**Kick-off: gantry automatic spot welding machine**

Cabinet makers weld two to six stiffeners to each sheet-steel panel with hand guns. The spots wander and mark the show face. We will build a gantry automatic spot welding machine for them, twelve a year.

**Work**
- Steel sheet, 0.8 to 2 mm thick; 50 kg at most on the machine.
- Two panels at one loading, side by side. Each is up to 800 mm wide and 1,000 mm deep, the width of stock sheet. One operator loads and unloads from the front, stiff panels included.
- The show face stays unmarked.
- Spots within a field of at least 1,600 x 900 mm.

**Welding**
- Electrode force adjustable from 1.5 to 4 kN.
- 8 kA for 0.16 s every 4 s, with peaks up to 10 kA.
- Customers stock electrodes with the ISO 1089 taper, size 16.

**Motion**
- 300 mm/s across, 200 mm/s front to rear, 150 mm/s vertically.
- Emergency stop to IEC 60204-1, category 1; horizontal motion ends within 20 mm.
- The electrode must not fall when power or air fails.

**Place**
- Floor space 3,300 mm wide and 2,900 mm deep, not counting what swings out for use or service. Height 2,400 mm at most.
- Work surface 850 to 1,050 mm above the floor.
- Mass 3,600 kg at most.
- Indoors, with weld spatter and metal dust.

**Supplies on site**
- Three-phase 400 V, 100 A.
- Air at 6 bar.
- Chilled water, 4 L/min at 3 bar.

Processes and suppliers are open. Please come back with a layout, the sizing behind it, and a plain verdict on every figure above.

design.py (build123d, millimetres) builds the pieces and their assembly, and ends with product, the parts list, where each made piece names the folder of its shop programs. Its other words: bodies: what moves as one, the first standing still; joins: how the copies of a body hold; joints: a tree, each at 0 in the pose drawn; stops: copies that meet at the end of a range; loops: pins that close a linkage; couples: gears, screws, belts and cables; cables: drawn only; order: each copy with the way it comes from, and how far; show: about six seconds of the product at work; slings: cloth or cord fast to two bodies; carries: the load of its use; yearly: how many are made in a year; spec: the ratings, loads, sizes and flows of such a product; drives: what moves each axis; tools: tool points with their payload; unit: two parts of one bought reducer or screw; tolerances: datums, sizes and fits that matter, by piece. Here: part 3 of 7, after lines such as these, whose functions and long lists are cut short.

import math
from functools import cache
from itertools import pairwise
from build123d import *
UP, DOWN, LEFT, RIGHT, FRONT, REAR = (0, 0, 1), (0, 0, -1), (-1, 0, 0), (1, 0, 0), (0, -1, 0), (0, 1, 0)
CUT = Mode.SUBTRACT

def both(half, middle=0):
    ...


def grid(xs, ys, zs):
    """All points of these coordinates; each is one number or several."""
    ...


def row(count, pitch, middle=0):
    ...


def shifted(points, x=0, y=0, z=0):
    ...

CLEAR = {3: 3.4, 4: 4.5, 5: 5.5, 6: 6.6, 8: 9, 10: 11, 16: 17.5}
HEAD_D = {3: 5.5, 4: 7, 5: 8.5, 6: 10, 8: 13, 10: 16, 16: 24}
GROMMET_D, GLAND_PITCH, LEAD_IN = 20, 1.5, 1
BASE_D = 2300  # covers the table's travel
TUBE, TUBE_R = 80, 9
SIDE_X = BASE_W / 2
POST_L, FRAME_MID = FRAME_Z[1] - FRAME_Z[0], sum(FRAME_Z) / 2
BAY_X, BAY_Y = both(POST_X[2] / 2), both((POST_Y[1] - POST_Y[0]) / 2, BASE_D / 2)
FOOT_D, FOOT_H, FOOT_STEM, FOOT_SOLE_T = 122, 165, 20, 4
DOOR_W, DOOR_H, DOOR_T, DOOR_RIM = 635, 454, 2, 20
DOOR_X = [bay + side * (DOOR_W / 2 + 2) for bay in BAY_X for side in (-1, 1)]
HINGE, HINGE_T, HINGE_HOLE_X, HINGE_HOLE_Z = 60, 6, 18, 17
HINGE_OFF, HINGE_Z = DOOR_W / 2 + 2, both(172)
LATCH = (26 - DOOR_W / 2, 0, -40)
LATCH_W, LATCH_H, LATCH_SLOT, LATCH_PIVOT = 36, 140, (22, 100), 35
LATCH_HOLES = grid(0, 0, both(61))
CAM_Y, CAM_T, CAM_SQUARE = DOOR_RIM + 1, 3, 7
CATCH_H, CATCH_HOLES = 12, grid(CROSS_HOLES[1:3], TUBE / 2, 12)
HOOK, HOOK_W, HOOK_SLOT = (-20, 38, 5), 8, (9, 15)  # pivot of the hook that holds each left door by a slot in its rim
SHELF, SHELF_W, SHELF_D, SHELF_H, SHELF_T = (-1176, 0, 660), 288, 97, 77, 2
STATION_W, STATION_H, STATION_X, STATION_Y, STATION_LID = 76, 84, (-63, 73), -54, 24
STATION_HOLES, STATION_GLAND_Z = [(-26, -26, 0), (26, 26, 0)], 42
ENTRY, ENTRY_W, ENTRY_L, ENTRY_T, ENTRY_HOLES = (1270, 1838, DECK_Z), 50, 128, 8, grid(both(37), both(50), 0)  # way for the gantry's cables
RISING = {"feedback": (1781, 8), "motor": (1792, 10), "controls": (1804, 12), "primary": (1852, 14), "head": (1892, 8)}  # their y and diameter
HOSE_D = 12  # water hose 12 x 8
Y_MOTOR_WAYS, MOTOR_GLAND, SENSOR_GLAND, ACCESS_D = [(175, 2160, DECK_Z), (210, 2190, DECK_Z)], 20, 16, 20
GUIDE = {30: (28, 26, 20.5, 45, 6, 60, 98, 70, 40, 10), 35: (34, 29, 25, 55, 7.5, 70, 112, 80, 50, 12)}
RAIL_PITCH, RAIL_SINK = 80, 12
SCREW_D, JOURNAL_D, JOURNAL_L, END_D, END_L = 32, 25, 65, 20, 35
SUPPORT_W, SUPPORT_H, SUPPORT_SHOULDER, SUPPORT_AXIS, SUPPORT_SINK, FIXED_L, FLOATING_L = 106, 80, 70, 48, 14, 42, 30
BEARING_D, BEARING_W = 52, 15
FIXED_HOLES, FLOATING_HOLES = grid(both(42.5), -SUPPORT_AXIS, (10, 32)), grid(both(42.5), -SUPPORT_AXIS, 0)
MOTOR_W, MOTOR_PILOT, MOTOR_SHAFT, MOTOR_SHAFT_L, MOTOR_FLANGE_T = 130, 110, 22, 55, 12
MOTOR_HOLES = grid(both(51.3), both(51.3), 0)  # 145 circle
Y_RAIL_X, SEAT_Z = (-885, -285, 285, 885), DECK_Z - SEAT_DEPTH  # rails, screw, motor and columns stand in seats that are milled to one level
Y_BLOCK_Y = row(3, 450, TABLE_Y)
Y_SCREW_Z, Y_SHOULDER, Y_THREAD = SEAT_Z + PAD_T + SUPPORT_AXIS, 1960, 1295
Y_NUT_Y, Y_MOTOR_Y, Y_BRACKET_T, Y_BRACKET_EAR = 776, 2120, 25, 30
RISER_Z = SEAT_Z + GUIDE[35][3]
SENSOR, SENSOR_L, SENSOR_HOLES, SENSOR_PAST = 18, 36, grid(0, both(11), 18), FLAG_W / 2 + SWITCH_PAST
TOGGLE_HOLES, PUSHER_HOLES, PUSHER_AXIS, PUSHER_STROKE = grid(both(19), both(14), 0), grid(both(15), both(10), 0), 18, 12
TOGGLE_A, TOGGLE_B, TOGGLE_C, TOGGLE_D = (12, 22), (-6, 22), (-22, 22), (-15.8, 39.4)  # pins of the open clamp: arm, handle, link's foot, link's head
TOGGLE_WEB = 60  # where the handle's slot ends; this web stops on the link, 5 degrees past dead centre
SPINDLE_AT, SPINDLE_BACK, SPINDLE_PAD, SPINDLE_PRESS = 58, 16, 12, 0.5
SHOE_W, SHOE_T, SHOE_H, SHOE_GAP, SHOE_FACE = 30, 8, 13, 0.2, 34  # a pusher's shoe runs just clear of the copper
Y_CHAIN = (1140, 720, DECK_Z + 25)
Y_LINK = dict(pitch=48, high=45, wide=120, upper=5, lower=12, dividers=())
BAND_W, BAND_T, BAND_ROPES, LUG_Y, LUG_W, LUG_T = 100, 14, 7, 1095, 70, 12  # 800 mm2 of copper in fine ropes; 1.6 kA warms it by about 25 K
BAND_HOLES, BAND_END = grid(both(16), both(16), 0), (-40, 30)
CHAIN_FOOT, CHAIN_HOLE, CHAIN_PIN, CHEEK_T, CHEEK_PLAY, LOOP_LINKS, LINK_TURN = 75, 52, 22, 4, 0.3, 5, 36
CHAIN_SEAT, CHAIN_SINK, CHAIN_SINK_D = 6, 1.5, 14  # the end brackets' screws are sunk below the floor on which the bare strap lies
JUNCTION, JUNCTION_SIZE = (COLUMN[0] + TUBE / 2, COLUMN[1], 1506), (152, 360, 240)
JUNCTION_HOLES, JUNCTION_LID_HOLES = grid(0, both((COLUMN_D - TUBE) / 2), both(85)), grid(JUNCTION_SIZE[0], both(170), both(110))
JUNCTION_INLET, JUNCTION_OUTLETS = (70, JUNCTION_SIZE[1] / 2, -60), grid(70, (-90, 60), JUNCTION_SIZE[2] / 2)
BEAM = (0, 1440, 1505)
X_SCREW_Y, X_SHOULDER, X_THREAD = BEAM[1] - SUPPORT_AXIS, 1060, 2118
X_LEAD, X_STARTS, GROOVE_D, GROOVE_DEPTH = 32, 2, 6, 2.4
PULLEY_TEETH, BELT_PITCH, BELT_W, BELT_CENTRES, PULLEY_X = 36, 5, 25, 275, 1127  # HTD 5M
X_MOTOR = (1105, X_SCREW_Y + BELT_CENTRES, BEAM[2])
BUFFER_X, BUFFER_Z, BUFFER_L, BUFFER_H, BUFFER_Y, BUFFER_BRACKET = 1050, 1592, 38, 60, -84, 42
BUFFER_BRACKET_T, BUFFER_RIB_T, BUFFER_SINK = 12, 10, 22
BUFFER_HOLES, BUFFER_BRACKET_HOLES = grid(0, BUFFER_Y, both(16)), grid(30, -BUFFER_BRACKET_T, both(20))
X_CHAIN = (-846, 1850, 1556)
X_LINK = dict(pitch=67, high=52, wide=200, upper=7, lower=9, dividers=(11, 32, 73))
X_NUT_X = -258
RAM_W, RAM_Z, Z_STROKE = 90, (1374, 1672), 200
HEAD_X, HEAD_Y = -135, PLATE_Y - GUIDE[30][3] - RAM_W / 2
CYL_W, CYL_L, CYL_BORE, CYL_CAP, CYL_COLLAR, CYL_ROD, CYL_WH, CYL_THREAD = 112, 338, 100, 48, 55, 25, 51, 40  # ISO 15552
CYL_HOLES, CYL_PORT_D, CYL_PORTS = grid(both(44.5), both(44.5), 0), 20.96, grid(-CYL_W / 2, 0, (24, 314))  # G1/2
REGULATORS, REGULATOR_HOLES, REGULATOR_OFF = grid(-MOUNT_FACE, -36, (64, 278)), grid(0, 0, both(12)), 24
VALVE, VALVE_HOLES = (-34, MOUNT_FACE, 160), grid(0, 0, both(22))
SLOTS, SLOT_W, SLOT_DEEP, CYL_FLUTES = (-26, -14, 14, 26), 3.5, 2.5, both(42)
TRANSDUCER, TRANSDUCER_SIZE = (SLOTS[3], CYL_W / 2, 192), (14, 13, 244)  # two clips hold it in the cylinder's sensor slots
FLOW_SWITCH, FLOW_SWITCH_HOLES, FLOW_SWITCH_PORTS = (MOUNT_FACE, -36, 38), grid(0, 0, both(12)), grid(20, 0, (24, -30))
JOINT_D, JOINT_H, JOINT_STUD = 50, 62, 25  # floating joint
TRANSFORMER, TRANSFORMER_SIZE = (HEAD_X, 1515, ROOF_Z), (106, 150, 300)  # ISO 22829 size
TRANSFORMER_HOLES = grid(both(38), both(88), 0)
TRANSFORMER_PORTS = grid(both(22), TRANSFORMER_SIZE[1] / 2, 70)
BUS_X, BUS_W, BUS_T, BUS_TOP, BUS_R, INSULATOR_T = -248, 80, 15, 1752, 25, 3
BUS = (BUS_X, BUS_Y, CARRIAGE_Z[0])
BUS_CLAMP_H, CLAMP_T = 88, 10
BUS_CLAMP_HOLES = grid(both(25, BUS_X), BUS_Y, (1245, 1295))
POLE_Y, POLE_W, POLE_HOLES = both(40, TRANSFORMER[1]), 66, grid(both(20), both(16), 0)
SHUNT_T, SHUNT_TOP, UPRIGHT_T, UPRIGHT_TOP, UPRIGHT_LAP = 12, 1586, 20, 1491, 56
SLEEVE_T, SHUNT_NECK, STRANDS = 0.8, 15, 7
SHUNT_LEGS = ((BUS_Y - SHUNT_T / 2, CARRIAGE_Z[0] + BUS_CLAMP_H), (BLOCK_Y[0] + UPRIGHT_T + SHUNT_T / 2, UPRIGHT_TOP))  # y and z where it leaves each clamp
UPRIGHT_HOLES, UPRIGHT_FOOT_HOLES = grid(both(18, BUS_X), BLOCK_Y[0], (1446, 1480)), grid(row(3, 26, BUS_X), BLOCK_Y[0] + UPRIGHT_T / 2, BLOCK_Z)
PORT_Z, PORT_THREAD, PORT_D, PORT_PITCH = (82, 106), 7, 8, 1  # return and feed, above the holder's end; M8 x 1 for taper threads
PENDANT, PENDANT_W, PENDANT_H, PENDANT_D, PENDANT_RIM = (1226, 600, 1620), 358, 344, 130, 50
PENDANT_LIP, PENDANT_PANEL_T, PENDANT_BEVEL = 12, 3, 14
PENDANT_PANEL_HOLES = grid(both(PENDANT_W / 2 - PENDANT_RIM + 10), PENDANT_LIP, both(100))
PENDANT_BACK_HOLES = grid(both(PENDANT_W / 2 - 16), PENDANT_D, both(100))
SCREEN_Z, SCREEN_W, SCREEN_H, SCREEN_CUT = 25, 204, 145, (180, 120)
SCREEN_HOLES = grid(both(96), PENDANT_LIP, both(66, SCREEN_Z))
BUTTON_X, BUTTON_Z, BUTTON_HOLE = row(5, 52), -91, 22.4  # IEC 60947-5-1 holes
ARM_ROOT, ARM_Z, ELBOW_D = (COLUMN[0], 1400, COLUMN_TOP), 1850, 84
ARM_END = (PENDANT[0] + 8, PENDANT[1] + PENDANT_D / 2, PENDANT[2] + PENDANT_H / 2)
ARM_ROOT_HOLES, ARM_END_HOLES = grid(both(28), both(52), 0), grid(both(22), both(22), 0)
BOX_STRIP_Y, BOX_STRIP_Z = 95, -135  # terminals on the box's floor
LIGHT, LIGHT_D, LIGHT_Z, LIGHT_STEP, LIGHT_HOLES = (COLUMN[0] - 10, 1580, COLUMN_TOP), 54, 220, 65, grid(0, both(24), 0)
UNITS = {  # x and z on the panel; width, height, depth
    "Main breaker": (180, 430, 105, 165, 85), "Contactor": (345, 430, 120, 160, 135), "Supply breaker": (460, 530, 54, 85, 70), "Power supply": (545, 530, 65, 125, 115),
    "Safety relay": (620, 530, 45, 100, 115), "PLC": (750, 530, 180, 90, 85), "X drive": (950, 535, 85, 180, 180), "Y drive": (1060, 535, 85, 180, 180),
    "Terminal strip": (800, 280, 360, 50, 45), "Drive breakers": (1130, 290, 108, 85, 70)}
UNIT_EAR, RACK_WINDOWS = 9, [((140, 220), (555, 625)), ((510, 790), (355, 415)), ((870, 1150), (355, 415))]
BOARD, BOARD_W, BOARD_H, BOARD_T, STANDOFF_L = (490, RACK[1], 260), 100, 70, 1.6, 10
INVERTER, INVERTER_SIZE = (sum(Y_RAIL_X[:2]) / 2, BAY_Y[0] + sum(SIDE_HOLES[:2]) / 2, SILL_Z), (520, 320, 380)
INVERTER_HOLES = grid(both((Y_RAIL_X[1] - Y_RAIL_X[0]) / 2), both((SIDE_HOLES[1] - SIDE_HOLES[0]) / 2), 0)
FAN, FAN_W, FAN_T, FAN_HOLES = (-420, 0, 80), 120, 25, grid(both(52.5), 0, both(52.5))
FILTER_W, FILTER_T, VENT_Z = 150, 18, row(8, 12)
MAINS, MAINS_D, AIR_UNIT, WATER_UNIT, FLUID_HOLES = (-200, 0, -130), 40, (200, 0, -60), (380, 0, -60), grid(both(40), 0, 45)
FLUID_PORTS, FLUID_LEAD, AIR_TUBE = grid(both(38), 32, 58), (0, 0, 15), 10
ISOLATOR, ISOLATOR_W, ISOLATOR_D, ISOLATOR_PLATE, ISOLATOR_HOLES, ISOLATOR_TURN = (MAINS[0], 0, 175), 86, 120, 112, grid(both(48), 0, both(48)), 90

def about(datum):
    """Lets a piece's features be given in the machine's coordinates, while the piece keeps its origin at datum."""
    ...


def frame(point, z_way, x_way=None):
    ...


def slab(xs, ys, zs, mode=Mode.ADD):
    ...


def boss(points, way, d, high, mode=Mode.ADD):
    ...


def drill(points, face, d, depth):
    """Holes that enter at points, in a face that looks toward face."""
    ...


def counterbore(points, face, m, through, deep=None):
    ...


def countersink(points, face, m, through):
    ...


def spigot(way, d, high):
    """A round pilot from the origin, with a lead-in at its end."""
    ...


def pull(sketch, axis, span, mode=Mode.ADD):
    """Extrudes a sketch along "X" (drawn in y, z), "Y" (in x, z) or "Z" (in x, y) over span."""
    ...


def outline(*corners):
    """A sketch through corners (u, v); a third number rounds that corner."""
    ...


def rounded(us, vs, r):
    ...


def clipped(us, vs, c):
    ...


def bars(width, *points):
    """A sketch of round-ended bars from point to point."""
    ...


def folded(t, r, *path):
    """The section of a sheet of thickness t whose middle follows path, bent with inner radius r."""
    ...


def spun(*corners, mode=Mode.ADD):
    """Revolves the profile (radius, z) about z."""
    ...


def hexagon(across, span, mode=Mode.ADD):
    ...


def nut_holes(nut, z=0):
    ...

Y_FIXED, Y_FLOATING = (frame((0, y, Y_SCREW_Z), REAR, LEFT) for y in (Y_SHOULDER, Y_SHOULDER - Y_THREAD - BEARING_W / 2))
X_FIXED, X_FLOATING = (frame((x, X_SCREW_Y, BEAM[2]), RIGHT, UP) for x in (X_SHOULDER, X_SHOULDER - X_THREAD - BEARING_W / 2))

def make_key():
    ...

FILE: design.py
@cache
def make_standoff():
    with BuildPart() as part:
        hexagon(5.5, (0, STANDOFF_L))
        boss([(0, 0, 0)], DOWN, 3, 6)
        drill([(0, 0, STANDOFF_L)], UP, 3, 7)
    return part.part


# ================================================================ Bought: guides and drives

def rail_section(size, play=0):
    w, h, n = GUIDE[size][0] / 2 + play, GUIDE[size][1], GUIDE[size][2] / 2 + play
    half = [(w, -play), (w, 0.45 * h), (n, 0.58 * h), (n, 0.68 * h), (w, 0.8 * h), (w, 0.95 * h + play), (w - 0.05 * h, h + play)]
    return outline(*half, *[(-u, v) for u, v in half[::-1]])


@cache
def make_rail(size, length, holes):
    high = GUIDE[size][1]
    with BuildPart() as part:
        pull(rail_section(size), "X", both(length / 2))
        drill(grid(row(holes, RAIL_PITCH), 0, high), UP, CLEAR[8], high)
        drill(grid(row(holes, RAIL_PITCH), 0, high), UP, 14, RAIL_SINK)
    return part.part


def block_holes(size):
    return grid(*[both(GUIDE[size][8] / 2)] * 2, GUIDE[size][3])


@cache
def make_block(size, with_caps):
    _, _, _, high, gap, wide, length, steel, _, deep = GUIDE[size]
    with BuildPart() as part:
        pull(clipped(both(wide / 2), (gap, high), 1), "X", both(steel / 2))
        if with_caps:
            slab(both(length / 2), both(wide / 2 - 1), (gap, high - 2))
        pull(rail_section(size, 0.1), "X", both(length), CUT)
        drill(block_holes(size), UP, 8, deep + 1)
    return part.part


@cache
def make_block_seal():
    """The end caps of a size 35 block, joined by its bottom seals."""
    _, _, _, high, gap, wide, length, steel, _, _ = GUIDE[35]
    with BuildPart() as part:
        pull(rounded(both(wide / 2 - 1), (gap - 1.5, high - 6), 3), "X", both(length / 2))
        slab(both(steel / 2), both(wide), (gap, high), CUT)
        pull(rail_section(35, 0.1), "X", both(length), CUT)
        for way in (LEFT, RIGHT):  # grease nipples
            boss([(way[0] * length / 2, 0, 40)], way, 8, 4)
            boss([(way[0] * length / 2, 0, 40)], way, 5, 10)
    return part.part


@cache
def make_rail_cap():
    with BuildPart() as part:
        boss([(0, 0, 0)], DOWN, 14.08, 3.5)
    return part.part


KEY_ON_SCREW, KEY_ON_MOTOR = (END_D / 2 - 3.5, 0, JOURNAL_L + END_L / 2), (MOTOR_SHAFT / 2 - 3.5, 0, MOTOR_SHAFT_L - 15)  # DIN 6885, 6 x 6


@cache
def make_ball_screw(thread):
    r, j, e, clip = SCREW_D / 2, JOURNAL_D / 2, END_D / 2, -thread - BEARING_W
    with BuildPart() as part:
        spun((0, clip - 5), (j - 0.5, clip - 5), (j, clip - 4.5), (j, clip - 1.3), (11.95, clip - 1.3), (11.95, clip), (j, clip), (j, -thread), (r, -thread), (r, 0),
             (j, 0),
             (j, JOURNAL_L - 0.5), (j - 0.5, JOURNAL_L), (e, JOURNAL_L), (e, JOURNAL_L + END_L - 0.5), (e - 0.5, JOURNAL_L + END_L), (0, JOURNAL_L + END_L))
        add(Pos(KEY_ON_SCREW) * make_key(), mode=CUT)
    return part.part


@cache
def make_x_ball_screw():
    turn = Helix(X_LEAD, X_LEAD, SCREW_D / 2 + GROOVE_D / 2 - GROOVE_DEPTH)
    with BuildSketch(Plane(turn @ 0, z_dir=turn % 0)) as section:
        Circle(GROOVE_D / 2)
    groove, pitch = Solid.sweep(section.sketch.face(), Wire(turn.edges()), is_frenet=True), X_LEAD / X_STARTS
    with BuildPart() as part:
        add(make_ball_screw(X_THREAD))
        add([Pos(0, 0, GROOVE_D - X_THREAD + k * pitch) * Rot(0, 0, 90) * groove for k in range(int((X_THREAD - X_LEAD - 2 * GROOVE_D) / pitch) + 1)], mode=CUT,
            clean=False)
    return part.part


def make_ball_nut(nut):
    with BuildPart() as part:
        boss([(0, 0, 0)], DOWN, nut["flange"], nut["thick"])
        slab(both(nut["flange"]), both(nut["flats"] / 2), both(nut["long"]), Mode.INTERSECT)
        spigot(UP, nut["d"], nut["long"] - nut["thick"])
        drill(nut_holes(nut), UP, CLEAR[8], nut["thick"])
        drill([(0, 0, nut["long"])], UP, SCREW_D + 0.2, 2 * nut["long"])
    return part.part


def support(zs, holes):
    w, low = SUPPORT_W / 2, -SUPPORT_AXIS
    half = [(w, low), (w, low + SUPPORT_SHOULDER), (32, low + SUPPORT_SHOULDER), (32, low + SUPPORT_H)]
    with BuildPart() as part:
        pull(outline(*half, *[(-u, v) for u, v in half[::-1]]), "Z", zs)
        counterbore(shifted(holes, y=SUPPORT_SHOULDER), REAR, 10, SUPPORT_SHOULDER, SUPPORT_SINK)
        drill(grid(both(42.5), -25, zs[0]), DOWN, 9, 3)
    return part.part


@cache
def make_fixed_support():
    with BuildPart() as part:
        add(support((0, FIXED_L), FIXED_HOLES))
        drill([(0, 0, 0)], DOWN, BEARING_D, 2 * BEARING_W)
        drill([(0, 0, 0)], DOWN, BEARING_D - 8, FIXED_L)
    return part.part


@cache
def make_support_cover():
    with BuildPart() as part:
        pull(clipped(both(31), both(31), 3), "Z", (-10, 0))
        drill([(0, 0, 0)], UP, SCREW_D + 0.5, 10)
        drill([(0, 0, 0)], UP, BEARING_D - 8, 1)
        drill(grid(both(24), both(24), -10), DOWN, 8, 2)
    return part.part


@cache
def make_floating_support():
    with BuildPart() as part:
        add(support(both(FLOATING_L / 2), FLOATING_HOLES))
        drill([(0, 0, FLOATING_L / 2)], UP, BEARING_D, FLOATING_L)
    return part.part


@cache
def make_ring(bore, outside, wide):
    with BuildPart() as part:
        boss([(0, 0, 0)], UP, outside, wide)
        drill([(0, 0, 0)], DOWN, bore, wide)
    return part.part


@cache
def make_lock_nut():
    with BuildPart() as part:
        add(make_ring(JOURNAL_D, 38, 15))
        with PolarLocations(19, 4):
            slab(both(2), both(2.5), (0, 15), CUT)
    return part.part


@cache
def make_circlip():
    with BuildPart() as part:
        add(make_ring(23.9, 30.5, 1.2))
        slab((0, 20), both(1.5), (0, 1.2), CUT)
    return part.part


def motor_sockets(length):
    """Mouths of the power and the encoder socket."""
    return (MOTOR_W / 2 + 22, 0, 65 - length), (MOTOR_W / 2 + 2, 0, 16 - length)


@cache
def make_motor(length):
    w, (power, encoder) = MOTOR_W / 2, motor_sockets(length)
    with BuildPart() as part:
        pull(clipped(both(w), both(w), 5), "Z", (-MOTOR_FLANGE_T, 0))
        pull(clipped(both(w), both(w), 39), "Z", (32 - length, 0))
        boss([(0, 0, -length)], UP, 92, 32)  # encoder
        spigot(UP, MOTOR_PILOT, 5)
        boss([power], LEFT, 28, 30)
        boss([encoder], LEFT, 20, 30)
        drill(MOTOR_HOLES, UP, CLEAR[8], MOTOR_FLANGE_T)
        drill([(0, 0, 5)], UP, MOTOR_SHAFT + 0.1, length - 20)
        drill([(0, 0, -25)], UP, 61, length - 75)
    return part.part


@cache
def make_motor_rotor(length):
    with BuildPart() as part:
        boss([(0, 0, MOTOR_SHAFT_L)], DOWN, MOTOR_SHAFT, MOTOR_SHAFT_L + length - 26)
        boss([(0, 0, -25.1)], DOWN, 60, length - 75.2)
        add(Pos(KEY_ON_MOTOR) * make_key(), mode=CUT)
    return part.part


def keyed_bore(d, zs):
    drill([(0, 0, zs[0])], DOWN, d, zs[1] - zs[0])
    slab((0, d / 2 + 2.8), both(3), zs, CUT)


COUPLING_D, COUPLING_L, COUPLING_Z = 55, 70, JOURNAL_L + 3
COUPLING_GRUBS = [(END_D, 14), (MOTOR_SHAFT, COUPLING_L - 14)]


@cache
def make_coupling():
    with BuildPart() as part:
        boss([(0, 0, 0), (0, 0, COUPLING_L - 28)], UP, COUPLING_D, 28)
        boss([(0, 0, 0)], UP, COUPLING_D - 8, COUPLING_L)  # disc pack
        keyed_bore(END_D, (0, 34))
        keyed_bore(MOTOR_SHAFT, (34, COUPLING_L))
        drill([(0, COUPLING_D / 2, z) for _, z in COUPLING_GRUBS], REAR, 6, COUPLING_D / 2)
    return part.part


PULLEY_R, PULLEY_HUB, PULLEY_HUB_L, PULLEY_L = PULLEY_TEETH * BELT_PITCH / (2 * math.pi), 44, 10, 40


@cache
def make_pulley(bore):
    tip = PULLEY_R - 0.57
    with BuildSketch() as teeth:
        Circle(tip)
        with PolarLocations(tip, PULLEY_TEETH, 180 / PULLEY_TEETH):
            Polygon((0.3, 1.75), (-1.5, 1.45), (-2.2, 0.7), (-2.2, -0.7), (-1.5, -1.45), (0.3, -1.75), align=None, mode=CUT)
    with BuildPart() as part:
        boss([(0, 0, 0)], UP, PULLEY_HUB, PULLEY_HUB_L)
        boss(grid(0, 0, (PULLEY_HUB_L, PULLEY_L - 1.5)), UP, 62, 1.5)
        pull(teeth.sketch, "Z", (PULLEY_HUB_L + 1.5, PULLEY_L - 1.5))
        keyed_bore(bore, (0, PULLEY_L))
        drill([(0, PULLEY_HUB / 2, PULLEY_HUB_L / 2)], REAR, 6, PULLEY_HUB / 2)
    return part.part


@cache
def make_belt():
    def on_belt(s, h):
        half_loop = BELT_CENTRES + math.pi * PULLEY_R
        back, s = divmod(s, half_loop)
        a = max(s - BELT_CENTRES, 0) / PULLEY_R
        u, v = min(s, BELT_CENTRES) + (PULLEY_R + h) * math.sin(a), (PULLEY_R + h) * math.cos(a)
        return (BELT_CENTRES - u, -v) if back else (u, v)

    tooth = [(-1.7, -0.57), (-0.9, -2.4), (0.9, -2.4), (1.7, -0.57)]
    with BuildPart() as part:
        pull(bars(2 * PULLEY_R + 2.4, (0, 0), (BELT_CENTRES, 0)), "Z", both(BELT_W / 2))
        pull(outline(*[on_belt((k + 0.5) * BELT_PITCH + u, h) for k in range(2 * BELT_CENTRES // BELT_PITCH + PULLEY_TEETH) for u, h in tooth]), "Z", both(BELT_W / 2),
             CUT)
    return part.part


@cache
def make_buffer():
    with BuildPart() as part:
        pull(rounded(both(17, BUFFER_Y), both(BUFFER_H / 2), 3), "X", (-BUFFER_L, 0))
        counterbore(shifted(BUFFER_HOLES, x=-BUFFER_L), LEFT, 6, BUFFER_L, BUFFER_SINK)
    return part.part


@cache
def make_sensor():
    with BuildPart() as part:
        slab(both(SENSOR / 2), both(SENSOR_L / 2), (0, SENSOR))
        counterbore(SENSOR_HOLES, UP, 4, SENSOR)
    return part.part


def cheek(link):
    """One side plate of an energy chain's link, round its pin at the origin and reaching toward +x."""
    pitch, r = link["pitch"], link["high"] / 2
    with BuildSketch() as sketch:
        Circle(r)
        Rectangle(pitch - 0.55 * r, 2 * r, align=(Align.MIN, Align.CENTER))
        with Locations((pitch, 0)):
            Circle(r + 0.6, mode=CUT)
    return sketch.sketch


def add_cheeks(link, sketch, outer, pin_x):
    """The outer or the inner pair of side plates, with eyes for the pins."""
    face = link["wide"] / 2 - (0 if outer else CHEEK_T + CHEEK_PLAY)
    for way in (FRONT, REAR):
        pull(sketch, "Y", (way[1] * face, way[1] * (face - CHEEK_T)))
        drill([(pin_x, way[1] * face, 0)], way, CHAIN_PIN, CHEEK_T)


def make_link(link):
    pitch = link["pitch"]
    with BuildPart() as part:
        for z in both(link["high"] / 2 - 2.5):  # crossbars
            slab(both(6, pitch / 2), both(link["wide"] / 2 - 1), both(2.5, z))
        for y in link["dividers"]:
            slab(both(6, pitch / 2), both(1, y), both(link["high"] / 2 - 1))
        add_cheeks(link, cheek(link), True, 0)
        add_cheeks(link, Pos(pitch, 0) * Rot(0, 0, 180) * cheek(link), False, pitch)
    return part.part


def make_chain_end(link, moving, seat):
    """An end bracket round its pin at the origin; it stands on a face at z = seat."""
    r = link["high"] / 2
    holes = grid(CHAIN_HOLE, both(link["wide"] / 2 - 20), CHAIN_SEAT - r)
    with BuildSketch() as side:
        Circle(r)
        Polygon((0, -r), (CHAIN_FOOT, -r), (CHAIN_FOOT, 8 - r), (r + 4, r), (0, r), align=None)
    with BuildPart() as part:
        slab((r + 2, CHAIN_FOOT), both(link["wide"] / 2 - (1 if moving else CHEEK_T + 1)), (seat, CHAIN_SEAT + CHAIN_SINK - r))
        countersink(holes, UP, 6, 30)
        drill(holes, DOWN, CHAIN_SINK_D, CHAIN_SINK)
        add_cheeks(link, side.sketch, moving, 0)
    return part.part


@cache
def make_chain_pin():
    with BuildPart() as part:
        boss([(0, 0, 0.5)], DOWN, CHAIN_PIN, 2 * CHEEK_T + CHEEK_PLAY + 0.5)
        drill([(0, 0, 0.5)], UP, 7, 2)
    return part.part


# ================================================================ Bought: head and secondary circuit

@cache
def make_cylinder():
    w = CYL_W / 2
    with BuildSketch() as profile:
        RectangleRounded(CYL_W, CYL_W, 5)
        with PolarLocations(w, 4), Locations(*[(0, v) for v in SLOTS]):
            Rectangle(2 * SLOT_DEEP, SLOT_W, mode=CUT)  # sensor slots
        with PolarLocations(w, 4), Locations(*[(0, v) for v in CYL_FLUTES]):
            Rectangle(2, 1.5, mode=CUT)  # the profile's flutes
    with BuildPart() as part:
        pull(profile.sketch, "Z", (0, CYL_L))
        spigot(DOWN, CYL_COLLAR, 38)
        boss([(0, 0, CYL_CAP)], UP, CYL_BORE, CYL_L - 2 * CYL_CAP, CUT)
        drill([(0, 0, CYL_CAP)], UP, CYL_ROD + 0.1, 2 * CYL_CAP)
        drill(CYL_HOLES, DOWN, 10, 16)
        drill(CYL_PORTS, LEFT, CYL_PORT_D, 14)
    return part.part


@cache
def make_piston_rod():
    top, piston = CYL_L - CYL_CAP, CYL_L - 2 * CYL_CAP - Z_STROKE
    with BuildPart() as part:
        boss([(0, 0, top)], DOWN, CYL_BORE - 0.1, piston)
        boss([(0, 0, top)], DOWN, CYL_ROD, top + CYL_WH)
        boss([(0, 0, -CYL_WH)], DOWN, 20, CYL_THREAD)
    return part.part


@cache
def make_floating_joint():
    with BuildPart() as part:
        boss([(0, 0, 0)], DOWN, 20, JOINT_STUD)
        hexagon(32, (0, JOINT_H))
        boss([(0, 0, 10)], UP, JOINT_D, 36)
        drill([(0, 0, JOINT_H)], UP, 20, 30)
    return part.part


AIR_ELBOW_L, PILOT_PORT = 100, (0, 22, 54)


@cache
def make_air_elbow():
    with BuildPart() as part:
        boss([(0, 0, 0)], DOWN, CYL_PORT_D, 12)
        hexagon(24, (0, 8))
        boss([(0, 0, 0)], UP, 17, AIR_ELBOW_L)
        hexagon(22, (AIR_ELBOW_L - 34, AIR_ELBOW_L - 14))
        boss([(-9, 0, AIR_ELBOW_L)], RIGHT, 20, 33)
        boss([(0, 0, AIR_ELBOW_L)], UP, 9, 18)  # throttle knob
        drill([(0, 0, -12)], DOWN, 8, AIR_ELBOW_L + 12)
        drill([(24, 0, AIR_ELBOW_L)], RIGHT, 10.2, 28)
    return part.part


@cache
def make_check_elbow():  # an air elbow whose pilot check keeps the lift pressure in the cylinder
    _, y, z = PILOT_PORT
    with BuildPart() as part:
        add(make_air_elbow())
        boss([(0, 6, z)], REAR, 10, y - 6)
        drill([PILOT_PORT], REAR, 4.2, 12)
        boss([(0, -6, z)], FRONT, 8, 8)  # hand vent
    return part.part


@cache
def make_regulator():
    x = -REGULATOR_OFF
    with BuildPart() as part:
        slab((x + 13, 0), both(14), both(19))
        boss([(x, 0, -24)], UP, 30, 52)
        boss([(x, 0, -24)], DOWN, 16, 24)
        boss([(x, 0, -48)], DOWN, 11, 14)
        boss([(x, 8, 38)], FRONT, 32, 20)  # gauge
        drill([(x, -12, 38)], FRONT, 27, 1.5)
        counterbore(shifted(REGULATOR_HOLES, x=x - 16), LEFT, 4, 16 - x, 5 - x)
    return part.part


@cache
def make_valve():
    with BuildPart() as part:
        slab(both(17), (0, 27), both(48))
        slab(both(12), (0, 30), both(95))  # coils
        counterbore(shifted(VALVE_HOLES, y=30), REAR, 4, 30)
    return part.part


@cache
def make_transducer():
    w, h, long = TRANSDUCER_SIZE
    with BuildPart() as part:
        pull(rounded(both(w / 2), (0, h), 2), "Z", both(long / 2))
        slab(both(SLOT_W / 2), (-SLOT_DEEP, 0), both(long / 2))  # locating tongue
    return part.part


@cache
def make_transducer_clip():  # its screw spreads the tongue in the slot
    (w, h, _), off, zs = TRANSDUCER_SIZE, SLOTS[3] - SLOTS[2], both(8)
    with BuildPart() as part:
        pull(outline((-5, 0), (off - w / 2, 0), (off - w / 2, h), (off + w / 2, h), (off + w / 2, h + 3), (-5, h + 3)), "Z", zs)
        slab(both(SLOT_W / 2), (-SLOT_DEEP, 0), zs)
        boss([(0, h + 3, 0)], REAR, HEAD_D[3], 3)
    return part.part


@cache
def make_flow_switch():
    with BuildPart() as part:
        pull(rounded((0, 30), both(15), 3), "Z", (-30, 24))
        boss([(7, 0, 24)], UP, 9, 10)  # cable outlet
        for port, way in zip(FLOW_SWITCH_PORTS, (UP, DOWN)):
            drill([port], way, PORT_D, PORT_THREAD)
        counterbore(shifted(FLOW_SWITCH_HOLES, x=30), RIGHT, 4, 30, 10)
    return part.part


BARB_L, BARB_D, BARB_BORE, CLIP_Z = 24, 9, 5, 12


@cache
def make_hose_barb():
    r, neck, thread = BARB_D / 2, BARB_D / 2 - 0.7, PORT_D / 2
    with BuildPart() as part:
        spun((0, -PORT_THREAD), (thread, -PORT_THREAD), (thread, 5), (neck, 5), (neck, CLIP_Z - 2), (r, CLIP_Z - 2), (r, BARB_L - 3), (neck, BARB_L), (0, BARB_L))
        hexagon(10, (1, 5))
        drill([(0, 0, BARB_L)], UP, BARB_BORE, BARB_L + PORT_THREAD)
    return part.part


@cache
def make_hose_clip():
    r = HOSE_D / 2
    with BuildPart() as part:
        add(make_ring(BARB_D, HOSE_D + 2, 7))
        slab(both(5), (r, r + 5.5), (0, 7))
        boss([(-7, r + 3, 3.5)], RIGHT, 4, 16)  # screw
    return part.part


HOSES, TIE_Z = {"feed": (-51, HEAD_Y - 16), "drain": (-57, HEAD_Y - 4)}, (1680, 1590, 1500, 1410)  # down the head's right side


@cache
def make_hose_tie():  # pulled tight, so that it sinks into the hoses
    with BuildPart() as part:
        pull(bars(HOSE_D + 1.4, *HOSES.values()), "Z", both(1.8))
        slab(both(3, HOSES["feed"][0] + HOSE_D / 2 + 2), both(2.3, HOSES["feed"][1]), both(3))  # ratchet head
        pull(bars(HOSE_D - 1, *HOSES.values()), "Z", both(3), CUT)
    return part.part


@cache
def make_transformer():
    w, d, h = TRANSFORMER_SIZE
    with BuildPart() as part:
        slab(both(w / 2), both(d / 2 + 25), (0, 10))
        pull(clipped(both(w / 2), both(d / 2), 1), "Z", (0, h))
        slab(both(35), (0, d / 2 + 30), (h - 90, h - 20))  # primary terminal box
        drill(TRANSFORMER_PORTS, REAR, PORT_D, PORT_THREAD)
        drill(TRANSFORMER_HOLES, DOWN, CLEAR[8], 10)
    return part.part


@cache
def make_transformer_pole():
    with BuildPart() as part:
        slab((-BUS_W / 2, HEAD_X - TRANSFORMER_SIZE[0] / 2 - BUS_X), both(POLE_W / 2), (-BUS_T, 0))
        drill(POLE_HOLES, UP, 8, BUS_T)
    return part.part


def shunt_end(leg, lap, holes, m):
    """A pressed end of the shunt, with the neck that its sleeve sticks on."""
    y, z = leg
    with BuildPart() as part, about(BUS):
        slab(both(BUS_W / 2, BUS_X), both(SHUNT_T / 2, y), (z - lap, z))
        slab(both(BUS_W / 2 - SLEEVE_T, BUS_X), both(SHUNT_T / 2 - SLEEVE_T, y), (z, z + SHUNT_NECK))
        drill([(x, y - SHUNT_T / 2, up) for x, _, up in holes], FRONT, CLEAR[m], SHUNT_T)
    return part.part


@cache
def make_shunt_foot():
    return shunt_end(SHUNT_LEGS[0], BUS_CLAMP_H, BUS_CLAMP_HOLES, 10)


@cache
def make_shunt_head():
    return shunt_end(SHUNT_LEGS[1], UPRIGHT_LAP, UPRIGHT_HOLES, 8)


@cache
def make_shunt_sleeve():
    fixed, moving = SHUNT_LEGS
    top, r = SHUNT_TOP - SHUNT_T / 2, (fixed[0] - moving[0] - SHUNT_T) / 2 - 1
    with BuildPart() as part, about(BUS):
        for less, mode in ((0, Mode.ADD), (SLEEVE_T, CUT)):
            pull(folded(SHUNT_T - 2 * less, r + less, fixed, (fixed[0], top), (moving[0], top), moving), "X", both(BUS_W / 2 - less, BUS_X), mode)
    return part.part


@cache
def make_band_end():
    with BuildPart() as part:
        pull(rounded(both(BAND_W / 2), (0, BAND_T), 2), "Y", BAND_END)
        drill(BAND_HOLES, DOWN, CLEAR[8], BAND_T)
    return part.part


RETURN_D, PALM_T, LUG_BARREL, LUG_PORT = 30, 12, (0, 80, 25), (-19, 48, 25)


@cache
def make_cable_lug():
    with BuildPart() as part:
        pull(rounded(both(30), (-28, 40), 4), "Z", (0, PALM_T))
        boss([LUG_BARREL], FRONT, RETURN_D + 6, 52)
        boss([LUG_PORT], RIGHT, 14, 6)
        drill([LUG_PORT], LEFT, PORT_D, PORT_THREAD)
        drill([LUG_BARREL], REAR, RETURN_D + 1, 22)
        drill(POLE_HOLES, DOWN, CLEAR[8], PALM_T)
    return part.part


def make_ring_terminal(lug):
    mouth = (lug["long"], 0, lug["tube"] / 2)
    with BuildPart() as part:
        pull(bars(lug["wide"], (0, 0), (lug["long"] - lug["barrel"] - lug["wide"] / 4, 0)), "Z", (0, lug["thick"]))
        boss([(*mouth[:2], mouth[2] + 0.1)], LEFT, lug["tube"], lug["barrel"])
        drill([mouth], RIGHT, lug["bore"], lug["barrel"] / 2)
        drill([(0, 0, 0)], DOWN, 6.4, lug["thick"])
    return part.part


# ================================================================ Bought: clamps and fittings

@cache
def make_toggle_base():
    with BuildPart() as part:
        pull(rounded(both(25), (-24, 20), 3), "Z", (0, 3))
        for side in (-1, 1):
            pull(outline((-24, 0), (20, 0), (18, 28, 4), (6, 28, 4), (4, 14), (-14, 14), (-16, 28, 4), (-28, 28, 4), (-28, 8)), "X", (side * 6, side * 8.5))
        boss([(-8.5, *TOGGLE_A), (-8.5, *TOGGLE_C)], RIGHT, 4, 17)
        drill(TOGGLE_HOLES, DOWN, CLEAR[5], 3)
    return part.part


SPINDLE = (0, TOGGLE_A[0], TOGGLE_A[1] + SPINDLE_AT)


@cache
def make_toggle_arm():
    y, z = TOGGLE_A
    with BuildPart() as part:
        pull(bars(10, TOGGLE_B, TOGGLE_A, (y, z + 62)), "X", both(3))
        slab(both(6), both(6, y), (z + 24, z + 68))
        boss([(-5.7, *TOGGLE_B)], RIGHT, 4, 11.4)
        with Locations(frame(SPINDLE, REAR)):
            hexagon(10, both(10))  # the spindle's two nuts
        drill(shifted([SPINDLE], y=10), REAR, 6, 20)
        drill([(-3, y, z)], LEFT, 4.1, 6)
    return part.part


@cache
def make_spindle(reach):
    with BuildPart() as part:
        spun((0, -SPINDLE_BACK), (3, -SPINDLE_BACK), (3, reach - SPINDLE_PAD), (7, reach - SPINDLE_PAD), (7, reach, 1.5), (0, reach))
    return part.part


@cache
def make_toggle_link():
    with BuildPart() as part:
        pull(bars(9, TOGGLE_C, TOGGLE_D), "X", both(3))
        boss([(-5.7, *TOGGLE_D)], RIGHT, 4, 11.4)
        drill([(-3, *TOGGLE_C)], LEFT, 4.1, 6)
    return part.part


@cache
def make_toggle_handle():
    with BuildPart() as part:
        pull(bars(10, TOGGLE_B, TOGGLE_D, (-16, 62)), "X", both(5.7))
        slab(both(5.7), (-20, -12), (58, 68))
        slab(both(3.2), both(40), (0, TOGGLE_WEB), CUT)
        drill([(-6, *TOGGLE_B), (-6, *TOGGLE_D)], LEFT, 4.1, 12)
    return part.part


@cache
def make_toggle_grip():
    with BuildPart() as part:
        pull(outline((-7, 68), (7, 68), (13, 80, 6), (13, 108, 8), (-13, 108, 8), (-13, 80, 6)), "Y", (-22, -10))
    return part.part


@cache
def make_pusher_body():
    with BuildPart() as part:
        pull(rounded(both(21), both(15), 3), "Z", (0, 3))
        pull(outline((-8, 0), (8, 0), (8, PUSHER_AXIS + 8, 7), (-8, PUSHER_AXIS + 8, 7)), "Y", both(14))
        drill([(0, 14, PUSHER_AXIS)], REAR, 10.1, 28)
        drill(PUSHER_HOLES, DOWN, CLEAR[4], 3)
    return part.part

@cache
def make_pusher_plunger():
    rear = -14 - PUSHER_STROKE
    with BuildPart() as part:
        boss([(0, rear, PUSHER_AXIS)], REAR, 10, SHOE_FACE - SHOE_T - rear)
        boss([(0, rear, PUSHER_AXIS)], FRONT, 18, 10)
        boss([(0, 14, PUSHER_AXIS)], REAR, 14, 3)
        boss([(0, rear - 5, PUSHER_AXIS)], RIGHT, 6, 16)
        drill([(0, SHOE_FACE - SHOE_T, PUSHER_AXIS)], REAR, 4, 10)
    return part.part


@cache
def make_pusher_grip():
    with BuildPart() as part:
        boss([(16, -19 - PUSHER_STROKE, PUSHER_AXIS)], RIGHT, 10, 28)
    return part.part


PLUNGER_D, PLUNGER_L, PLUNGER_NOSE, PLUNGER_S, PLUNGER_HEX, PLUNGER_DEEP = 12, 28, 6, 4, 4, 4  # thread, length, pin, stroke, socket and its depth


def make_plunger_body():
    lip = 0.15 * PLUNGER_D
    with BuildPart() as body:
        with Locations((0, 0, -PLUNGER_L / 2)):
            Cylinder(PLUNGER_D / 2, PLUNGER_L)
        chamfer(body.edges().filter_by(GeomType.CIRCLE), 0.1 * PLUNGER_D)
        with Locations((0, 0, -lip / 2)):
            Cylinder(PLUNGER_NOSE / 2 + 0.05, lip, mode=Mode.SUBTRACT)
        with Locations((0, 0, -lip - 0.35 * PLUNGER_L)):
            Cylinder(PLUNGER_NOSE / 2 + 0.08 * PLUNGER_D, 0.7 * PLUNGER_L, mode=Mode.SUBTRACT)  # room for the spring
        with BuildSketch(Plane.XY.offset(-PLUNGER_L)):
            RegularPolygon(PLUNGER_HEX / 2, 6, major_radius=False)
        extrude(amount=PLUNGER_DEEP, mode=Mode.SUBTRACT)
    return body.part


def make_plunger_pin():
    lip = 0.15 * PLUNGER_D
    with BuildPart() as pin:
        with Locations((0, 0, (PLUNGER_S - lip) / 2)):
            Cylinder(PLUNGER_NOSE / 2, PLUNGER_S + lip)
        fillet(pin.edges().filter_by(GeomType.CIRCLE).sort_by(Axis.Z)[-1], 0.42 * PLUNGER_NOSE)
        with Locations((0, 0, -lip - 0.1 * PLUNGER_D - 0.01)):
            Cylinder(PLUNGER_NOSE / 2 + 0.07 * PLUNGER_D, 0.2 * PLUNGER_D + 0.02)  # the collar, stops under the lip
    return pin.part


@cache
def make_foot():
    r = FOOT_D / 2
    with BuildPart() as part:
        spun((0, FOOT_SOLE_T), (r, FOOT_SOLE_T), (r, 14, 5), (r - 14, 21), (14, 27), (FOOT_STEM / 2, 27), (FOOT_STEM / 2, FOOT_H), (0, FOOT_H))
        hexagon(27, (25, 42))
    return part.part


@cache
def make_foot_sole():
    with BuildPart() as part:
        spun((0, 0), (FOOT_D / 2 - 1, 0, 1), (FOOT_D / 2 - 1, FOOT_SOLE_T), (0, FOOT_SOLE_T))
    return part.part


HINGE_HOLES = grid(HINGE_HOLE_X, 0, both(HINGE_HOLE_Z))


def hinge_leaf(side, knuckles, others):
    with BuildPart() as part:
        pull(rounded(sorted((0, side * HINGE / 2)), both(HINGE / 2), 3), "Y", (0, HINGE_T))
        for low, high in knuckles:
            boss([(0, 0, low)], UP, 2 * HINGE_T, high - low)
        for low, high in others:
            boss([(0, 0, low)], UP, 2 * HINGE_T + 0.4, high - low, CUT)
        countersink([(side * x, y, z) for x, y, z in HINGE_HOLES], FRONT, 5, HINGE_T)
    return part.part


@cache
def make_frame_leaf():
    with BuildPart() as part:
        add(hinge_leaf(-1, [(-30, -10), (10, 30)], [(-10, 10)]))
        boss([(0, 0, -10)], UP, 6, 20)
    return part.part


@cache
def make_door_leaf():
    with BuildPart() as part:
        add(hinge_leaf(1, [(-9.95, 9.95)], [(-30, -9.95), (9.95, 30)]))
        drill([(0, 0, 10)], UP, 6.1, 20)
    return part.part


@cache
def make_latch_case():
    with BuildPart() as part:
        pull(rounded(both(LATCH_W / 2), both(LATCH_H / 2), 3), "Y", (-9, 0))
        pull(rounded(both(LATCH_SLOT[0] / 2 - 0.3), both(LATCH_SLOT[1] / 2 - 0.3), 1), "Y", (0, CAM_Y - 0.2))
        drill([(0, -9, LATCH_PIVOT)], FRONT, 12.1, 40)
        drill(LATCH_HOLES, REAR, 4, 8)
    return part.part


@cache
def make_latch_handle():
    with BuildPart() as part:
        pull(bars(20, (0, LATCH_PIVOT + 15), (0, -52)), "Y", (-18, -9.1))
        boss([(0, -18, -50)], FRONT, 17, 2)  # key cylinder
        boss([(0, -10, LATCH_PIVOT)], REAR, 12, CAM_Y + 10)
        slab(both(CAM_SQUARE / 2), (0, CAM_Y + CAM_T - 0.2), both(CAM_SQUARE / 2, LATCH_PIVOT))
        drill([(0, CAM_Y + CAM_T, LATCH_PIVOT)], REAR, 5, 14)
    return part.part


@cache
def make_door_catch():
    x, y, z = HOOK
    with BuildPart() as part:
        slab(both(46), (DOOR_RIM, y + 16), (0, CATCH_H))
        slab(both(HOOK_W / 2 + 0.1, x), (DOOR_RIM, y + 10), (0, CATCH_H), CUT)
        boss([(x - HOOK_W, y, z)], RIGHT, 4, 2 * HOOK_W)
        drill(CATCH_HOLES, UP, CLEAR[6], CATCH_H)
    return part.part


@cache
def make_catch_hook():
    (x, y, z), back = HOOK, HOOK_SLOT[1] - 1
    with BuildPart() as part:  # the closing door lifts the slanted nose; a finger on the tail frees it
        pull(outline((back, 1.5), (back, 7), (y - 8, 7), (y - 4, z - 4), (y + 4, z - 4, 3), (y + 4, 36), (y, 36), (y - 2, 12), (back - 10.5, 12)), "X",
             both(HOOK_W / 2, x))
        drill([(x - HOOK_W, y, z)], LEFT, 4.1, 2 * HOOK_W)
    return part.part


@cache
def make_station_box():
    w, h = STATION_W / 2, STATION_H - STATION_LID
    with BuildPart() as part:
        pull(rounded(both(w), both(w), 5), "Z", (0, h))
        pull(rounded(both(w - 3), both(w - 3), 2), "Z", (9, h), CUT)
        drill(STATION_HOLES, DOWN, 4, 8)
        drill([(w, 0, STATION_GLAND_Z - SHELF_T)], RIGHT, 16, 3)
        for side in (FRONT, REAR):  # knock-outs
            drill([(0, side[1] * w, 28)], side, 21, 0.8)
    return part.part


@cache
def make_station_lid():
    w = STATION_W / 2
    with BuildPart() as part:
        pull(rounded(both(w), both(w), 5), "Z", (-STATION_LID, 0))
        chamfer(part.edges().group_by(Axis.Z)[-1], 3)
        pull(clipped(both(w - 3), both(w - 3), 16), "Z", (-STATION_LID, -PENDANT_PANEL_T), CUT)
        drill(grid(both(w - 5), both(w - 5), 0), UP, 13, 13)
        boss(grid(both(w - 7), both(w - 7), -13), UP, 6, 3)  # captive screws
        drill([(0, 0, 0)], UP, BUTTON_HOLE, PENDANT_PANEL_T)
    return part.part


@cache
def make_gland(m, bore):
    with BuildPart() as part:
        spun((bore / 2, -0.3 * m), (m / 2, -0.3 * m), (m / 2, 0), (0.6 * m, 0), (0.6 * m, m + 2, 0.2 * m), (bore / 2, m + 2))
        hexagon(1.25 * m, (0, 0.3 * m))
        drill([(0, 0, m)], UP, bore, m)
    return part.part


@cache
def make_access_plug():
    r = ACCESS_D / 2
    with BuildPart() as part:
        spun((0, -7), (r, -7), (r, 0), (r + 3, 0), (r + 3, 3), (0, 3))
        hexagon(8, (-2, 3), CUT)
    return part.part


@cache
def make_grommet():
    r = GROMMET_D / 2 + 0.25
    with BuildPart() as part:
        spun((6, -8), (r - 1, -8), (r, -7), (r, 0), (14, 0), (14, 3), (6, 3))
    return part.part


@cache
def make_cable_entry():
    with BuildPart() as part:
        pull(rounded(both(ENTRY_W / 2 + 20), both(ENTRY_L / 2 + 4), 4), "Z", (0, ENTRY_T))
        drill(ENTRY_HOLES, DOWN, CLEAR[5], ENTRY_T)
        for y, d in RISING.values():
            drill([(0, y - ENTRY[1], 0)], DOWN, d + 0.2, ENTRY_T)
    return part.part


@cache
def make_operator(kind):
    """The head of a 22 mm control, on its legend plate."""
    with BuildPart() as part:
        boss([(0, 0, 0)], DOWN, 22, 14)
        spun((0, 0), (14.5, 0), (14.5, 9), (13, 11), (0, 11))
        if kind == "mushroom":
            spun((0, 11), (9, 11), (9, 17), (20, 17), (20, 25, 4), (0, 29))
        elif kind == "selector":
            pull(bars(7, (-7, 7), (7, -7)), "Z", (11, 26))
        else:
            spun((0, 11), (11.5, 11), (11.5, 14, 2), (0, 15))
    return part.part


@cache
def make_legend_plate():
    with BuildPart() as part:
        pull(outline((-15, -15, 14), (15, -15, 14), (15, 30, 2), (-15, 30, 2)), "Z", (0, 1))
        drill([(0, 0, 0)], DOWN, BUTTON_HOLE, 1)
    return part.part


@cache
def make_contact_block():
    with BuildPart() as part:
        slab(both(15), both(18), (-44, 0))
        drill([(0, 0, 0)], UP, 22, 14)
    return part.part


@cache
def make_touch_panel():
    with BuildPart() as part:
        pull(rounded(both(SCREEN_W / 2), both(SCREEN_H / 2, SCREEN_Z), 6), "Y", (PENDANT_LIP - 8, PENDANT_LIP))
        pull(rounded(both(SCREEN_CUT[0] / 2 - 0.5), both(SCREEN_CUT[1] / 2 - 0.5, SCREEN_Z), 2), "Y", (PENDANT_LIP, PENDANT_LIP + 32))
        add(make_touch_glass(), mode=CUT)
        drill(SCREEN_HOLES, REAR, 3, 6.5)
    return part.part


@cache
def make_touch_glass():
    with BuildPart() as part:
        slab(both(78), (PENDANT_LIP - 8, PENDANT_LIP - 6), both(44, SCREEN_Z))
    return part.part


BOX_CORNERS = [Pos(u * PENDANT_W / 2, 0, v * PENDANT_H / 2) * Rot(0, turn, 0) for u, v, turn in ((1, 1, 0), (1, -1, 90), (-1, -1, 180), (-1, 1, 270))]
ARM_SEAT = tuple(a - b for a, b in zip(ARM_END, PENDANT))


@cache
def make_box_corner():
    c, b = PENDANT_RIM, PENDANT_BEVEL
    with BuildPart() as part:
        pull(outline((-c, -c), (0, -c), (0, -b), (-b, 0), (-c, 0)), "Y", (0, PENDANT_D))
        pull(outline((-c, -c), (-4, -c), (-4, -b - 2), (-b - 2, -4), (-c, -4)), "Y", (4, PENDANT_D), CUT)
        for peg, way in (((10 - c, PENDANT_D / 2, -4), DOWN), ((-4, PENDANT_D / 2, 10 - c), LEFT)):  # pegs hold it in the frame
            boss([peg], way, 8, 10)
    return part.part


@cache
def make_operator_box():
    w, h = PENDANT_W / 2, PENDANT_H / 2
    with BuildPart() as part:
        pull(clipped(both(w), both(h), PENDANT_BEVEL), "Y", (0, PENDANT_D))
        add([place * make_box_corner() for place in BOX_CORNERS], mode=CUT)
        slab(both(w - PENDANT_RIM), (0, PENDANT_LIP), both(h - PENDANT_RIM), CUT)
        slab(both(w - 24), (PENDANT_LIP, PENDANT_D), both(h - 22), CUT)
        slab(both(120), both(15, BOX_STRIP_Y), (-h + 20, BOX_STRIP_Z))  # terminal strip
        for side in (-1, 1):  # handles
            boss([(side * (w + 48), 14, -120)], UP, 22, 240)
            for z in both(99):
                pull(bars(20, (side * (w - 10), 40), (side * (w + 48), 14)), "Z", both(21, z))
        drill([ARM_SEAT], UP, 40, 22)
        drill(shifted(ARM_END_HOLES, *ARM_SEAT), UP, CLEAR[6], 22)
        drill(PENDANT_PANEL_HOLES, REAR, 4, 9)
        drill(PENDANT_BACK_HOLES, REAR, 5, 12)
    return part.part


@cache
def make_box_back():
    with BuildPart() as part:
        pull(clipped(both(PENDANT_W / 2 - 5), both(PENDANT_H / 2 - 5), PENDANT_BEVEL), "Y", (PENDANT_D, PENDANT_D + 3))
        drill(PENDANT_BACK_HOLES, FRONT, CLEAR[5], 3)
    return part.part


ARM_NECK, ARM_BORE, ARM_INLET = 105, 44, (32, 0, 45)
SWIVEL_Z = ARM_ROOT[2] + ARM_NECK


def swivel(z, play=0, mode=Mode.ADD):
    """The journal on which an elbow turns, with the bead that keeps it on."""
    spun((0, z), (28 + play, z), (28 + play, z + 6 - play), (31 + play, z + 6 - play), (31 + play, z + 10 + play), (0, z + 10 + play), mode=mode)


@cache
def make_arm_foot():
    with BuildPart() as part:
        pull(rounded(both(TUBE / 2), both(64), 8), "Z", (0, 12))
        boss([(0, 0, 0)], UP, 64, ARM_NECK)
        swivel(ARM_NECK)
        drill([(0, 0, 12)], DOWN, ARM_BORE, ARM_NECK)
        drill([ARM_INLET], RIGHT, GROMMET_D, 32)
        drill(ARM_ROOT_HOLES, DOWN, CLEAR[8], 12)
    return part.part


@cache
def make_support_arm():
    ends, r, low, top = (ARM_ROOT[:2], ARM_END[:2]), ELBOW_D / 2, SWIVEL_Z + 0.05, ARM_Z + 38
    along = (Vector(ends[0]) - Vector(ends[1])).normalized()
    with BuildPart() as part, about(ARM_ROOT):
        pull(bars(50, *ends), "Z", both(32, ARM_Z))
        with Locations(*ends):
            spun((0, low), (r, low), (r, top - 10), (r - 8, top), (0, top))
        pull(bars(ARM_BORE - 4, *ends), "Z", both(27, ARM_Z), CUT)
        with Locations(*ends):
            swivel(low - 0.05, 0.05, CUT)
            drill([(0, 0, low)], DOWN, ARM_BORE, ARM_Z + 28 - low)
            drill([(0, -r, top - 28)], FRONT, 7, 5)  # socket of the swivel's lock screw
        for side in (-1, 1):  # heads of the screws that hold the tube in the elbow
            across = along.cross(Vector(UP)) * side
            boss([Vector(*ends[1], ARM_Z) + along * 90 + across * 25], across, 10, 3)
    return part.part


@cache
def make_box_coupling():
    r, high = ELBOW_D / 2, SWIVEL_Z - ARM_END[2]
    with BuildPart() as part:
        spun((0, 0), (r + 2, 0), (r + 2, 10), (r, 10), (r, high), (0, high))
        swivel(high)
        drill([(0, 0, 0)], DOWN, ARM_BORE, high + 10)
        drill(ARM_END_HOLES, DOWN, 6, 16)
    return part.part


@cache
def make_light_foot():
    with BuildPart() as part:
        pull(bars(30, (0, -20), (0, 20)), "Z", (0, 5))
        boss([(0, 0, 0)], UP, 22, LIGHT_Z)
        spun((0, LIGHT_Z - 80), (11, LIGHT_Z - 80), (LIGHT_D / 2, LIGHT_Z - 66), (LIGHT_D / 2, LIGHT_Z), (0, LIGHT_Z))
        with PolarLocations(LIGHT_D / 2, 8):  # buzzer vents
            slab(both(1.5), both(6), (LIGHT_Z - 38, LIGHT_Z - 14), CUT)
        drill(LIGHT_HOLES, DOWN, CLEAR[5], 5)
    return part.part


@cache
def make_light_ring():
    with BuildPart() as part:
        spun((0, 0), (LIGHT_D / 2, 0), (LIGHT_D / 2, 8), (0, 8))
    return part.part


@cache
def make_junction_box():
    w, d, h = JUNCTION_SIZE
    with BuildPart() as part:
        pull(rounded(both(d / 2), both(h / 2), 6), "X", (0, w))
        pull(clipped(both(d / 2 - 3), both(h / 2 - 3), 20), "X", (3, w), CUT)
        slab((3, 45), both(90), both(22))  # terminal strip
        drill(JUNCTION_HOLES, LEFT, CLEAR[6], 3)
        drill(JUNCTION_LID_HOLES, RIGHT, 4, 12)
        drill([JUNCTION_INLET], REAR, MAINS_D, 3)
        drill(JUNCTION_OUTLETS, UP, 20, 3)
    return part.part


@cache
def make_junction_lid():
    w, d, h = JUNCTION_SIZE
    with BuildPart() as part:
        pull(rounded(both(d / 2), both(h / 2), 6), "X", (w, w + 8))
        slab((w, w + 5), both(d / 2 - 20), both(h / 2 - 20), CUT)
        drill(JUNCTION_LID_HOLES, LEFT, CLEAR[4], 8)
    return part.part


# ================================================================ Bought: equipment in the base

def unit_holes(name):
    return grid(0, 0, both(UNITS[name][3] / 2 + UNIT_EAR))


@cache
def make_unit(name):
    _, _, w, h, d = UNITS[name]
    with BuildPart() as part:
        slab(both(w / 2), (-0.7 * d, 0), both(h / 2))
        slab(both(w / 2), (-d, 0), both(0.3 * h))
        slab(both(10), (-3, 0), both(h / 2 + 2 * UNIT_EAR))
        drill(unit_holes(name), REAR, CLEAR[5], 3)
        drill(grid(row(max(3, w // 25), min(w / 3, 24)), -0.7 * d, both(0.4 * h)), FRONT, 6, 5)  # terminal screws
        if name == "Main breaker":
            slab(both(8), (-d - 18, -d), (0, 14))
        elif name in ("X drive", "Y drive", "PLC"):
            slab(both(0.35 * w), (-d, 1 - d), (0.1 * h, 0.22 * h), CUT)  # display
    return part.part


@cache
def make_inverter():
    w, d, h = INVERTER_SIZE
    with BuildPart() as part:
        pull(rounded(both(w / 2), both(d / 2), 6), "Z", (0, h))
        for x, y, _ in INVERTER_HOLES[:2]:
            slab(both(-x + 20), both(25, y), (0, 4))
        slab(both(70), (-d / 2, 2 - d / 2), (h - 130, h - 50), CUT)  # keypad
        boss(grid(w / 2, (-60, 0, 60), 120), RIGHT, 36, 20)  # glands
        drill(INVERTER_HOLES, DOWN, CLEAR[6], 4)
    return part.part


@cache
def make_fan():
    with BuildPart() as part:
        pull(rounded(both(FAN_W / 2), both(FAN_W / 2), 5), "Y", (-FAN_T, 0))
        drill([(0, 0, 0)], REAR, FAN_W - 6, FAN_T)
        boss([(0, 0, 0)], FRONT, 44, FAN_T)
        for a in range(0, 360, 72):
            with Locations(Rot(0, a, 0) * Pos(0, -FAN_T / 2, 0) * Rot(50, 0, 0)):
                slab((15, FAN_W / 2 - 2), both(0.8), both(13))
        drill(FAN_HOLES, REAR, CLEAR[4], FAN_T)
    return part.part


@cache
def make_vent_filter():
    with BuildPart() as part:
        pull(rounded(both(FILTER_W / 2), both(FILTER_W / 2), 6), "Y", (0, FILTER_T))
        slab(both(46), (0, FILTER_T - 4), both(47), CUT)
        for z in VENT_Z:
            slab(both(44), (0, FILTER_T), both(4, z), CUT)
        drill(FAN_HOLES, FRONT, 4, 11)
    return part.part


@cache
def make_isolator():
    with BuildPart() as part:
        pull(rounded(both(ISOLATOR_PLATE / 2), both(ISOLATOR_PLATE / 2), 6), "Y", (0, 12))
        pull(clipped(both(ISOLATOR_W / 2), both(ISOLATOR_W / 2), 10), "Y", (-ISOLATOR_D, 0))
        drill([(0, 12, 0)], REAR, 14.1, 50)
        drill(ISOLATOR_HOLES, FRONT, 4, 10)
    return part.part


@cache
def make_isolator_handle():
    with BuildPart() as part:
        boss([(0, 12.1, 0)], REAR, 76, 8)
        boss([(0, 13, 0)], FRONT, 14, 50)
        pull(bars(16, (0, -32), (0, 32)), "Y", (20, 46))
        drill(grid(8, 34, row(3, 22)), RIGHT, 8, 16)  # for padlocks
    return part.part


def fluid_unit(bowls, ports, bore, deep):
    with BuildPart() as part:
        slab(both(55), (0, 60), (-18, 58))
        boss(grid(row(2, 50), 32, -18), DOWN, 40, bowls)
        boss([(0, 32, 58)], UP, 34, 40)
        for way in (LEFT, RIGHT):  # the shop's supply, G1/2
            drill([(way[0] * 55, 32, 15)], way, CYL_PORT_D, 14)
        drill(ports, UP, bore, deep)
        drill(FLUID_HOLES, FRONT, 6, 14)
    return part.part


@cache
def make_air_unit():
    return fluid_unit(90, FLUID_PORTS[1:], AIR_TUBE + 0.2, 18)


@cache
def make_water_manifold():
    return fluid_unit(45, FLUID_PORTS, PORT_D, PORT_THREAD)


# ================================================================ Where each copy lies

def at(*points):
    return [Pos(p) for p in points]


def on(places, inner):
    """The inner places, on each of the outer ones."""
    return [place * own for place in places for own in inner]


def chain_pins(start, way, link):
    """An energy chain's pins from the fixed end: against way, up round the loop, and back along way. start is where the loop begins."""
    turns = [0] * link["lower"] + [LINK_TURN * k for k in range(1, LOOP_LINKS)] + [180] * link["upper"]
    pins = [Vector(start) + Vector(way) * link["lower"] * link["pitch"]]
    for turn in map(math.radians, turns):
        pins.append(pins[-1] + (Vector(UP) * math.sin(turn) - Vector(way) * math.cos(turn)) * link["pitch"])
    return pins


def links(pins, across):
    return [frame(a, (b - a).cross(Vector(across)), b - a) for a, b in pairwise(pins)]


def pin_places(pins, link, ways):
    return [frame(pin + Vector(way) * link["wide"] / 2, way) for pin in pins for way in ways]


X_PINS, Y_PINS = chain_pins(X_CHAIN, RIGHT, X_LINK), chain_pins(Y_CHAIN, REAR, Y_LINK)
DOORS = at(*grid(DOOR_X, 0, FRAME_MID))
HINGES = [door_ * Pos(side * HINGE_OFF, -HINGE_T, z) * Rot(0, 90 + 90 * side, 0) for door_, side in zip(DOORS, (-1, 1, -1, 1)) for z in HINGE_Z]
LATCHES = on(DOORS[1::2], at(LATCH))
SIDE_PANELS = [Pos(side * SIDE_X, y, FRAME_MID) * Rot(0, 0, -90 * side) for side in (-1, 1) for y in BAY_Y]
REAR_PANELS = at(*grid(BAY_X, BASE_D, FRAME_MID))
STATIONS = [Pos(SHELF) * Pos(x, STATION_Y, SHELF_T) * Rot(0, 0, turn) for x, turn in zip(STATION_X, (0, 180))]
STATION_TOPS = on(STATIONS, at((0, 0, STATION_H)))
Y_BLOCKS = [frame(p, UP, REAR) for p in grid(Y_RAIL_X, Y_BLOCK_Y, SEAT_Z)]
RISERS = [Pos(p) * Rot(0, 0, 180 * (p[0] < 0)) for p in grid(Y_RAIL_X, Y_BLOCK_Y, RISER_Z)]
Y_FLAG = Pos(Y_RAIL_X[3], Y_BLOCK_Y[0], RISER_Z)
Y_NUT, X_NUT = frame((0, Y_NUT_Y, Y_SCREW_Z), REAR, LEFT), frame((X_NUT_X, X_SCREW_Y, BEAM[2]), RIGHT, UP)
Y_MOTOR_PLACE, X_MOTOR_PLACE = frame((0, Y_MOTOR_Y, Y_SCREW_Z), FRONT, RIGHT), frame(X_MOTOR, RIGHT, DOWN)
Y_ROTOR = frame((0, Y_MOTOR_Y, Y_SCREW_Z), FRONT, LEFT)
FIXED, FLOATING = [Y_FIXED, X_FIXED], [Y_FLOATING, X_FLOATING]
